We supply single-use ware to hospital laboratories and biobanks, which keep samples in freezers and in the vapour over liquid nitrogen.
We want our own small screw-cap sample vial (a cryovial) that works with the storage ware they already have.

1. Quantity: 5 million a year. It is a throw-away item in a crowded market, so cost matters a great deal.
2. It holds 1.8 mL of watery sample, with marks at 0.4, 1.0 and 1.8 mL, true to 5%. Filled to the top mark and frozen upright, the ice must not reach the closure.
3. It stands in rack and block holes of 12.7 to 13.8 mm. It files in boxes with cells at 14.2 mm pitch, which pass a cap of up to 13.5 mm, and 50 mm of height inside.
4. A gloved user opens and shuts it with one hand while a rack holds it. We will tool that rack to suit the vial. No more than 2.5 turns, and tight at 0.15 N m or less.
5. Shut, it does not leak at a pressure difference of 95 kPa.
6. It bears -196 to +121 °C, including 30 minutes in an autoclave with the cap loose, and wiping with 70% ethanol or dilute bleach.
7. A 1000 µL pipette tip goes in freely: at least 8 mm clear, down to the last 5 mm. The last of the sample gathers at one point.
8. It stands by itself on a bench sloping 10 degrees, open or shut, empty or full.
9. Empty mass is 2.5 g at most, since every vial is shipped and then burned.
10. There is smooth room on the side for writing or a label, and a place on the cap for an optional colour marker.
11. We have a toolroom, moulding and assembly in clean rooms, printing and packing. Our usual suppliers cover plastics, rubber, extruded tube, machined and pressed metal, films and sterilising by irradiation.

# The design

**What the boxes, the ice and the hand demand**

The box leaves 50 mm of height and the racks start at 12.7 mm, so the outside is nearly settled. The loads are small. At 95 kPa the pressure lifts the cap with about 10 N (0.095 MPa on an 11.8 mm seal circle). The hand adds up to 0.15 N m. Ice sets the air space: 1.8 mL of water swells 9%, to 1.96 mL.

**Design decisions**

1. **Height and width.** The tube is 39.2 mm high, the squeezed seal 1.3 and the cap's head 8.0: 48.5 mm shut, which leaves 1.5 mm under the box lid. The tube is 12.4 mm at the rim, 0.15 mm a side inside the smallest hole. The cap's flange, 12.8 mm, is the widest moulded feature.

2. **The thread goes inside the mouth.** An outside thread keeps the threads away from the sample. But within a 13.5 mm cap, each side needs about 0.8 mm of cap wall, 0.55 of thread, 0.1 of play and 0.7 of neck, which leaves a bore of 9.2 mm. A plain core then holds the whole barrel to 9.2, so a 12.4 mm tube gets a 1.5 mm wall instead of 1.2. Cooling time goes with the square of the wall, so it rises by more than half. The inside thread leaves 9.8 mm clear at its crests. The price is a thread that gets wet if the user overfills or tips the vial.

3. **The tube's thread is a groove in the wall.** It is cut from 9.8 out to 10.9 mm, and no part of the bore below is wider than 9.8. The core can therefore unscrew without dragging past the crests. A raised thread over a wider barrel would gain volume but would have to be stripped off the core. The groove leaves about 0.7 mm of wall behind it, the thinnest wall below the mouth. At 95 kPa the hoop stress there is under 1 MPa (0.095 × 5.45 / 0.68).

4. **One start, 3.2 mm pitch.** The plug needs about 6 mm of thread travel to let go, which is 1.9 turns. Over the same travel a 1.6 mm pitch would take 3.8 and miss the limit. Two starts at this pitch would double the helix angle from 6 to 11 degrees, close to where PP on PP may slip back. The cure for the search in shutting is two starts 1.6 mm apart, which keep the advance and the angle and take 1.9 + 0.5 = 2.4 turns at worst; how their grooves run out in the wall has to be worked out, and their thinner ridges have to be checked for strength. The plug has 0.2 mm of play on both diameters, and the ridges overlap by 0.45 mm a side over about 1.8 turns.

5. **A soft ring on the rim makes the seal.** A bare plastic plug wedged in the mouth saves a piece, but it must fit to hundredths in every cavity and it creeps. A silicone gasket takes up those errors. It is 1.6 mm thick and is squeezed by 0.3, or 19%, in the last 34 degrees of turn. The rim is rounded on both sides into a narrow bead, so a small force gives a high sealing pressure. I estimate 14 N, still to be tested. The gasket pushes the cap up against the thread flanks, so pressure finds no play to open.

6. **Torque.** With rubber friction of 1, the seal takes 14 N × 5.9 mm = 83 N mm and the thread about 25 more: some 110 N mm. If the user forces the cap about 0.2 mm further, the plug's collar lands on the sloping step in the mouth and spares the gasket.

7. **The gasket leaves with the cap.** A lip, 0.7 mm thick, sits in a groove between the gasket's seat and the collar. Without it the ring could stay stuck to the rim when the cap comes off.

8. **Room for ice.** The top mark is 28.6 mm above the bench and the plug's tip 31.3. The bore holds 1.79 mL at the mark and 2.00 under the plug, so 1.96 mL of level ice stays clear of the plug, by 0.4 mm, though it touches the lowest end of the tube's thread. The hollow plug adds 0.44 mL of air.

9. **A star foot holds the vial in the rack.** A round skirt gives the rack nothing to turn against, and a solid hexagon would be a thick lump to cool. Eight fins, 0.8 mm thick at most, drop between ribs in the well within 45 degrees of turn. At 0.15 N m each takes about 4 N at 5 mm radius. The vial tips over the line between two toes. Six fins with toes rounded by 1.2 mm would find the rack's ribs more easily, but that line would be only 4.0 mm from the axis, under a centre of mass about 26 mm up when the vial is shut and empty: atan(4.0/26) is 8.7 degrees, short of the 10. With eight fins and toes rounded by 0.4 mm the line is at 5.4 × cos 22.5° = 5.0 mm and the vial tips at 10.9 degrees. The lead-in is on the rack's ribs instead. Between the fins the bottom is a cone with a rounded tip, which gathers the last drops.

10. **The cap is hollow from both ends.** Solid, the plug and head would add about 0.9 g and take the vial to 2.9 g. The recess above, 10 mm across and 7 deep, takes the colour marker, and two small pips in its wall retain it. Fifty ribs give a wet glove its hold: 0.15 N m on 12.2 mm is 12 N at each of two fingers.

11. **Materials.** Tube and cap are medical PP: it stands the autoclave, ethanol and bleach, and with one plastic for both, the thread fit holds as they shrink. Silicone stands the same heat. It hardens in deep cold, so the squeeze has to be set while warm.

12. **Marks.** They are grooves 0.1 mm deep, moulded in, which wiping can't remove. They take a few millimetres of one side; the rest of the barrel stays smooth.

**Making 5 million a year**

- **Tube:** hot-runner injection moulding, with the gate on a small hub 0.6 mm above the bench. The mould parts under the rim's radius, off the seal. The barrel has 0.5 degrees of draft inside and out, for an even 1.2 mm wall. A slide forms the marks. The fins stop the tube turning while the core unscrews.
- **Cap:** injection moulding, coloured in the melt. An unsplit ring forms the flange's underside and the gasket's seat, so no seam crosses the seal. Two slides form the thread and the lip's groove. The seat is no smaller than the thread, so the ring can draw off over it.
- **Gasket:** pressed in silicone, with the mould parting half-way up the lip, so flash stays off both sealing faces.
- **Bought in:** PP, colour, silicone and irradiation. There are no bought components.

**Assembly**

1. Spread the gasket over the plug's thread and collar, lip last, and let it close into its groove. Check by camera that the lip is at the bottom.
2. Hold the tube by its fins and screw the cap in with a torque-limited spindle.
3. Leak-test samples, pack in bags printed "Nitrogen vapour only, not in the liquid", and irradiate.

**Check against the brief**

| Need | Verdict |
|---|---|
| 1. Cheap at 5 million | Not costed; three moulded pieces, but an unscrewing mould |
| 2. Volume and marks | Met: 0.40, 0.99 and 1.79 mL |
| 2. Ice clear of the closure | Met for level ice, by 0.4 mm; a peak in the ice to be tested |
| 3. Racks and boxes | Met: 12.4 mm barrel, 12.8 mm cap, 48.5 mm high |
| 4. Turns | Met to open: 1.9. Missed to shut: finding the single start can add up to a turn, 2.9 in all |
| 4. Torque; one hand in the rack | To be tested; estimated 0.11 N m |
| 5. 95 kPa | To be tested |
| 6. Temperature and wiping | To be tested, above all sealing and knocks in deep cold |
| 7. Pipette | Met: at least 9.3 mm clear; the cone drains to one point |
| 8. 10 degree slope | Met: shut and empty, the worst case, it tips at 10.9, and shut and full at 13.1 (atan(5.0/21.5)). With a colour marker in the cap: to be tested |
| 9. Mass | Met: 2.17 cm³ of PP at 0.905 g/cm³ plus 0.07 g of silicone is 2.0 g |
| 10. Writing and marker | Room met; pen hold and marker fit to be tested |

On the slope the vial has only 0.9 degrees in hand. A colour marker lifts the centre of mass and eats into that, so the foot has to be tried on the slope with one in the cap. There is also no vent: liquid nitrogen that seeped in would build pressure on warming, so the vial belongs in the vapour only, and the bag says so. The model that follows lacks the second thread start, and can't be released without it.

design.py (build123d, millimetres) builds the pieces and their assembly, and ends with product, the parts list, where each made piece names the folder of its shop programs. Its other words: bodies: what moves as one, the first standing still; joints: a tree, each at 0 in the pose drawn; holds_by: the pair that keeps a setting, or hand, or load; stops: copies that meet at the end of a range; order: each copy with the way it comes from, and how far; show: about six seconds of the product at work; comes_out: pulls right out; tube: a soft hose that may be pinched shut; yearly: how many are made in a year; spec: the ratings, loads, sizes and flows of such a product; lead: screwed in along its way.

FILE: design.py
from math import cos, degrees, radians, sin, tan

from build123d import *


DRAFT = 0.5
EDGE_R = 0.2
LEAD_IN = 0.6  # of the plug, and of the mouth
SINK = 0.1  # how far a feature reaches into the body that carries it

# Barrel: standard cryovial, 12.4 across and 48 to 49 high, for holes of 12.7 to 13.8
TUBE_D = 12.4
TUBE_H = 39.2
BORE_D = 9.8  # the thread's minor diameter, and nothing below is wider, so that the core unscrews freely
MOUTH_D = 11.0
MOUTH_H = 1.3
RIM_R = 0.3
NECK_H = 9.0
TUBE_TURN = -91

# Round-tipped bottom in a star foot, for the maker's locking rack
FOOT_H = 7.2
FOOT_D = 11.7
STEP_H = 0.2
TIP_Z = 0.8
TIP_R = 5.0
CONE = 32  # half angle
WALL = 1.0
FINS = 8
FIN_TURN = 22.5
FIN_T = 0.8  # thicker, eight would run together outside the hub
FIN_R = 0.15  # under half of the toe's
STAR_D = 11.6
TOE_R = 0.4  # small, so that the vial stands on a slope
HEEL_D = 8.0
HEEL_R = 1.2
ARCH = 0.6
HUB_D = 2.2  # takes the hot tip's gate, ARCH above the bench

TICKS = [(9.4, 0.9), (17.8, 2.1), (28.6, 3.0)]
TICK_R = 0.25
TICK_DEPTH = 0.1

# Thread: the maker's own, 10.9 x 3.2, one start, right hand; a groove 0.55 deep in each piece, whose ridges overlap by 0.45 a side
THREAD_D = 10.9
PITCH = 3.2
PLAY = 0.2  # off both diameters of the plug
FLANK = 20  # also of the mouth's lead-in
ROOT_R = 0.15
PLUG_GROOVE_W = 1.0
NECK_GROOVE_W = 2.0
GROOVE_Z = -12.2  # where the plug's helix starts, from the flange
GROOVE_TURNS = 4
CHAMFER = 30  # of the cones on which the grooves end

# Gasket, 50 Shore A: seals between the cap's flange and the tube's rim; a lip inside its lower edge keeps it on the plug
GASKET_D = 12.2  # 12.4 when stretched on, and flush with the flange when squeezed
GASKET_T = 1.6  # free
LIP_T = 0.7
STRETCH = 0.25  # of both its bores
SQUEEZE = 0.3  # 19%, which takes 14 N

# Cap: heights from the underside of its flange
HEAD_H = 8.0
HEAD_D = 11.7
FLANGE_D = 12.8
FLANGE_EDGE_D = 12.6  # at both faces; the mould parts half-way between them, off the seal
FLANGE_H = 1.0
RECESS_D = 10.0
FLOOR_T = 1.0  # the cross wall, which sets the depth of the recess
RIBS = 50
RIB_D = 12.2
RIB_R = 0.28
RIB_H = 6.5
PIP_Z = 6.8
PIP_R = 0.35
PIP_H = 0.15
COLLAR_H = 0.9  # overtightened by 0.2, the collar lands on the mouth's step and spares the gasket
PLUG_L = 9.2
HOLLOW_D = 7.9

TAPER = tan(radians(DRAFT))
SLOPE = tan(radians(FLANK))
RAMP = tan(radians(CHAMFER))
BASE_D = TUBE_D - 2 * (TUBE_H - FOOT_H) * TAPER
PLUG_D = THREAD_D - PLAY
ROOT_D = BORE_D - PLAY
SEAT_H = GASKET_T - LIP_T
CAP_Z = TUBE_H + GASKET_T - SQUEEZE
# The gasket lifts the plug until the upper flank of its ridge bears in the neck's groove
END_PLAY = PLUG_GROOVE_W + NECK_GROOVE_W + (THREAD_D - ROOT_D) * SLOPE - PITCH
NECK_GROOVE_Z = CAP_Z + GROOVE_Z + PITCH * (1 / 2 + TUBE_TURN / 360) - END_PLAY / 2


def corners(sketch, *points):
    """The sketch's vertices nearest to the points."""
    return [sketch.vertices().sort_by_distance(point)[0] for point in points]


def thread_groove(open_d, root_d, root_w, z):
    """A trapezoidal groove with a rounded root that starts on +X at z and climbs by PITCH a turn."""
    open_w = root_w + abs(root_d - open_d) * SLOPE
    with BuildPart() as turn:
        with BuildLine() as path:
            Helix(PITCH, PITCH, root_d / 2)
        with BuildSketch(Plane.XZ) as section:
            root = [(root_d / 2, -root_w / 2), (root_d / 2, root_w / 2)]
            Polygon((open_d / 2, -open_w / 2), *root, (open_d / 2, open_w / 2), align=None)
            fillet(corners(section, *root), ROOT_R)
        sweep(path=path.line, is_frenet=True)
    with BuildPart() as groove:
        with Locations([(0, 0, z + i * PITCH) for i in range(GROOVE_TURNS)]):
            add(turn.part)
    return groove.part


def bottom_points(radius, tip_r):
    """The tip, the point where its ball meets the cone, and the point where the cone reaches radius."""
    centre = TIP_Z + TIP_R
    r, z = tip_r * cos(radians(CONE)), centre - tip_r * sin(radians(CONE))
    return (0, centre - tip_r), (r, z), (radius, z + (radius - r) / tan(radians(CONE)))


def make_tube(plain=False):
    # Fin: round-edged, arched toward the hub
    with BuildPart() as fin:
        with BuildSketch(Plane.XZ) as side:
            toe, heel = (STAR_D / 2, 0), (HEEL_D / 2, 0)
            Polygon((HUB_D / 2 - SINK, ARCH + SINK), heel, toe, (STAR_D / 2, FOOT_H), (HUB_D / 2 - SINK, FOOT_H), align=None)
            fillet(corners(side, toe), TOE_R)
            fillet(corners(side, heel), HEEL_R)
        extrude(amount=FIN_T / 2, both=True)
        draft(fin.faces().filter_by(Plane.XZ), Plane.XY.offset(FOOT_H), -DRAFT)
        flank_edges = fin.edges().filter_by(lambda edge: abs(edge.center().Y) > FIN_R)
        fillet(flank_edges.filter_by_position(Axis.X, HUB_D / 2, STAR_D).filter_by_position(Axis.Z, -1, FOOT_H - 1), FIN_R)

    neck_z, step_z = TUBE_H - NECK_H, TUBE_H - MOUTH_H

    # Thread groove: open into the mouth, and fading into the bore below the plug's tip
    with BuildPart() as groove:
        if plain:
            Cylinder(THREAD_D / 2, TUBE_H, align=(Align.CENTER, Align.CENTER, Align.MIN))
        else:
            add(thread_groove(BORE_D - 2 * SINK, THREAD_D, NECK_GROOVE_W, NECK_GROOVE_Z))
        with BuildSketch(Plane.XZ):
            Polygon((0, neck_z - BORE_D / 2 / RAMP), (BORE_D, neck_z + BORE_D / 2 / RAMP), (0, TUBE_H + BORE_D), align=None)
        revolve(axis=Axis.Z, mode=Mode.INTERSECT)

    with BuildPart() as tube:
        with BuildSketch(Plane.XZ) as outside:
            with BuildLine():
                tip, ball, cone = bottom_points(FOOT_D / 2, TIP_R)
                rim = (TUBE_D / 2, TUBE_H)
                RadiusArc(tip, ball, -TIP_R)
                Polyline(ball, cone, (FOOT_D / 2 + WALL * TAPER, FOOT_H - STEP_H), (BASE_D / 2, FOOT_H), rim, (0, TUBE_H), tip)
            make_face()
            fillet(corners(outside, rim), RIM_R)
        revolve(axis=Axis.Z)
        with PolarLocations(0, FINS, FIN_TURN):
            add(fin.part)
        with BuildSketch(Plane.XY.offset(ARCH)):
            Circle(HUB_D / 2)
        extrude(amount=WALL)

        # Bore: bottom, drafted barrel, neck, and the mouth, whose lead-in leaves the rim as a round sealing bead
        with BuildSketch(Plane.XZ) as bore:
            with BuildLine():
                tip, ball, cone = bottom_points(BORE_D / 2 - (neck_z - TIP_Z - TIP_R) * TAPER, TIP_R - WALL)
                neck = [(BORE_D / 2, neck_z - STEP_H), (BORE_D / 2, step_z - (MOUTH_D - BORE_D) / 2 * RAMP)]
                flare = [(MOUTH_D / 2 + MOUTH_H * TAPER, TUBE_H - LEAD_IN), (MOUTH_D / 2 + LEAD_IN * SLOPE, TUBE_H)]
                RadiusArc(tip, ball, WALL - TIP_R)
                Polyline(ball, cone, *neck, (MOUTH_D / 2, step_z), *flare, rim, (0, TUBE_H + WALL), tip)
            make_face()
            fillet(corners(bore, cone), 2 * WALL)
            fillet(corners(bore, *flare), EDGE_R)
        revolve(axis=Axis.Z, mode=Mode.SUBTRACT)
        add(groove.part, mode=Mode.SUBTRACT)

        # Ticks: shallow round grooves, formed by a slide
        for z, length in TICKS:
            r = TUBE_D / 2 - (TUBE_H - z) * TAPER
            with BuildSketch(Plane.XZ), Locations((r + TICK_R - TICK_DEPTH, z)):
                Circle(TICK_R)
            revolve(axis=Axis.Z, revolution_arc=degrees(length / r), mode=Mode.SUBTRACT)
    return tube.part


def make_cap():
    collar_z = -GASKET_T - COLLAR_H

    # Thread groove: from the tip of the plug up to the sloping underside of the collar
    with BuildPart() as groove:
        add(thread_groove(PLUG_D + 2 * SINK, ROOT_D, PLUG_GROOVE_W, GROOVE_Z))
        with BuildSketch(Plane.XZ):
            Polygon((0, -PLUG_L - 1), (PLUG_D, -PLUG_L - 1), (PLUG_D, collar_z + PLUG_D / 2 * RAMP),
                    (0, collar_z - PLUG_D / 2 * RAMP), align=None)
        revolve(axis=Axis.Z, mode=Mode.INTERSECT)

    # Grip rib: tapered, with a round top
    with BuildPart() as rib:
        with BuildSketch(Plane.XZ) as half:
            top = (RIB_R - RIB_H * TAPER, RIB_H)
            Polygon((0, FLANGE_H - SINK), (RIB_R, FLANGE_H - SINK), top, (0, RIB_H), align=None)
            fillet(corners(half, top), EDGE_R)
        revolve(axis=Axis.Z)

    with BuildPart() as cap:
        # Hollow plug, collar, groove for the gasket's lip, seat, flange, and the head with its recess
        with BuildSketch(Plane.XZ) as half:
            ceiling = (HOLLOW_D / 2 - PLUG_L * TAPER, 0)
            plug = [(HOLLOW_D / 2, -PLUG_L), (PLUG_D / 2 - LEAD_IN, -PLUG_L), (PLUG_D / 2, LEAD_IN - PLUG_L), (PLUG_D / 2, -GASKET_T)]
            root = [(ROOT_D / 2, -GASKET_T), (ROOT_D / 2, -SEAT_H)]
            seat, brim = (PLUG_D / 2 + SEAT_H * TAPER, 0), (FLANGE_EDGE_D / 2, FLANGE_H)
            flange = [(FLANGE_EDGE_D / 2, 0), (FLANGE_D / 2, FLANGE_H / 2), brim, (HEAD_D / 2, FLANGE_H)]
            lip = [(HEAD_D / 2 - (HEAD_H - FLANGE_H) * TAPER, HEAD_H), (RECESS_D / 2, HEAD_H)]
            floor = (RECESS_D / 2 - HEAD_H * TAPER, FLOOR_T)
            Polygon((0, 0), ceiling, *plug, *root, (PLUG_D / 2, -SEAT_H), seat, *flange, *lip, floor, (0, FLOOR_T), align=None)
            fillet(corners(half, *root, seat, brim, *lip), EDGE_R)
            fillet(corners(half, ceiling, floor), FLOOR_T / 2)
        revolve(axis=Axis.Z)
        add(groove.part, mode=Mode.SUBTRACT)
        with PolarLocations(RIB_D / 2 - RIB_R, RIBS, 180 / RIBS):
            add(rib.part)
        # Two pips, for an optional colour insert
        with Locations((0, 0, PIP_Z)), PolarLocations(RECESS_D / 2 + PIP_R - PIP_H, 2, 90):
            Sphere(PIP_R)
    return cap.part


def make_gasket():
    with BuildPart() as gasket:
        with BuildSketch(Plane.XZ), Locations((GASKET_D / 2, 0)):
            for seat_d, height in (PLUG_D, GASKET_T), (ROOT_D, LIP_T):
                RectangleRounded((GASKET_D - seat_d + STRETCH) / 2, height, EDGE_R, align=(Align.MAX, Align.MIN))
        revolve(axis=Axis.Z)
    return gasket.part


if __name__ == "__main__":
    assembly = Compound(children=[
        Location((0, 0, 0), TUBE_TURN) * make_tube(),  # Tube-1
        Location((0, 0, CAP_Z)) * make_cap(),  # Cap-1
        Location((0, 0, CAP_Z - GASKET_T)) * make_gasket(),  # Gasket-1
    ])

# Degrees from shut: the gasket leaves the rim, the thread lets go, the plug is clear of the mouth
SEATED = round(360 * SQUEEZE / PITCH)
FREE = 680
OPEN = 990
GRIP = [RIB_D / 2, 0, CAP_Z + HEAD_H / 2]
SEAL = ["Gasket-1", "Tube-1"]
LEAK_BAR = 0.95
TUBE_THREAD = {"male": False, "d": THREAD_D, "pitch": PITCH, "from": [0, 0, TUBE_H - MOUTH_H], "to": [0, 0, CAP_Z - PLUG_L]}
CAP_THREAD = {"male": True, "d": THREAD_D, "pitch": PITCH, "from": [0, 0, -GASKET_T - COLLAR_H], "to": [0, 0, LEAD_IN - PLUG_L]}

product = {
    "name": "Cryogenic vial 1.8 mL, inside thread, star foot",
    "yearly": 5000000,
    "pieces": {
        "Tube": {"folder": "tube", "material": "PP medical", "finish": "clear", "threads": [TUBE_THREAD]},
        "Cap": {"folder": "cap", "material": "PP medical", "finish": "#74298a plastic", "threads": [CAP_THREAD]},
        "Gasket": {"folder": "gasket", "material": "silicone", "finish": "#bfacc4 rubber"},
    },
    "bodies": {"tube": ["Tube-1"], "cap": ["Cap-1", "Gasket-1"]},
    "joints": [{"name": "cap", "type": "screw", "on": "tube", "moves": "cap", "at": [0, 0, TUBE_H], "axis": [0, 0, 1],
                "pitch": PITCH, "range": [0, OPEN], "comes_out": True, "holds_by": SEAL}],
    "stops": [{"joint": "cap", "at": 0, "between": SEAL}],
    "order": [
        {"put": ["Tube-1"]},
        # The gasket is spread over thread and collar, lip last, and let go in its groove
        {"group": "closure", "steps": [{"put": ["Cap-1"]}, {"put": ["Gasket-1"], "from": [0, 0, -1], "travel": PLUG_L + 1}]},
        {"put": ["@closure"], "from": [0, 0, 1], "travel": PLUG_L, "lead": PITCH, "at": [0, 0, TUBE_H]},
    ],
    "show": [{"move": {"cap": OPEN}, "seconds": 3}, {"move": {"cap": 0}, "seconds": 3}],
    "spec": {
        "size": [FLANGE_D, FLANGE_D, CAP_Z + HEAD_H],
        "grams": 2.0,
        "mates": [["Tube-1", "cryovial"]],
        "wetted": ["Tube-1", "Cap-1", "Gasket-1"],
        # Autoclaved with the cap loose; stored in nitrogen vapour, not in the liquid
        "meets": ["water", "ethanol", "bleach", "autoclave"],
        "range_c": [-196, 121],
        "bar": LEAK_BAR,
        "loads": [{"in": "Tube-1", "bar": LEAK_BAR}, {"joint": "cap", "newton_metres": 0.15}],
        "flows": [{"of": "water", "bar": LEAK_BAR, "in": [0, 0, TUBE_H / 2], "out": [TUBE_D, 0, TUBE_H],
                   "open": {"cap": OPEN}, "shut": {"cap": 0}}],
        "acts": [
            {"act": "lift", "mate": "bench", "grip": "Tube-1", "at": [TUBE_D / 2, 0, TUBE_H - NECK_H],
             "by": ["weight"], "curve": [[0, 0.02], [50, 0.02]], "source": "worked"},
            {"act": "tube into hole", "mate": "cryovial hole", "grip": "Cap-1", "at": GRIP,
             "by": ["weight"], "curve": [[0, -0.02], [20, -0.02]], "source": "worked"},
            {"act": "screw cap open", "joint": "cap", "from": 0, "to": OPEN, "grip": "Cap-1", "at": GRIP, "hold": "Tube-1",
             "by": [SEAL], "curve": [[0, 0], [2, 65], [SEATED / 2, 25], [SEATED, 2], [FREE, 1], [OPEN, 0]], "source": "worked"},
            {"act": "screw cap close", "joint": "cap", "from": OPEN, "to": 0, "grip": "Cap-1", "at": GRIP, "hold": "Tube-1",
             "by": [SEAL], "curve": [[OPEN, 0], [FREE, 1], [SEATED, 2], [SEATED / 2, 40], [0, 110]], "source": "worked"},
            {"act": "tube from hole", "mate": "cryovial hole", "grip": "Cap-1", "at": GRIP,
             "by": ["weight"], "curve": [[0, 0.02], [20, 0.02]], "source": "worked"},
        ],
    },
}
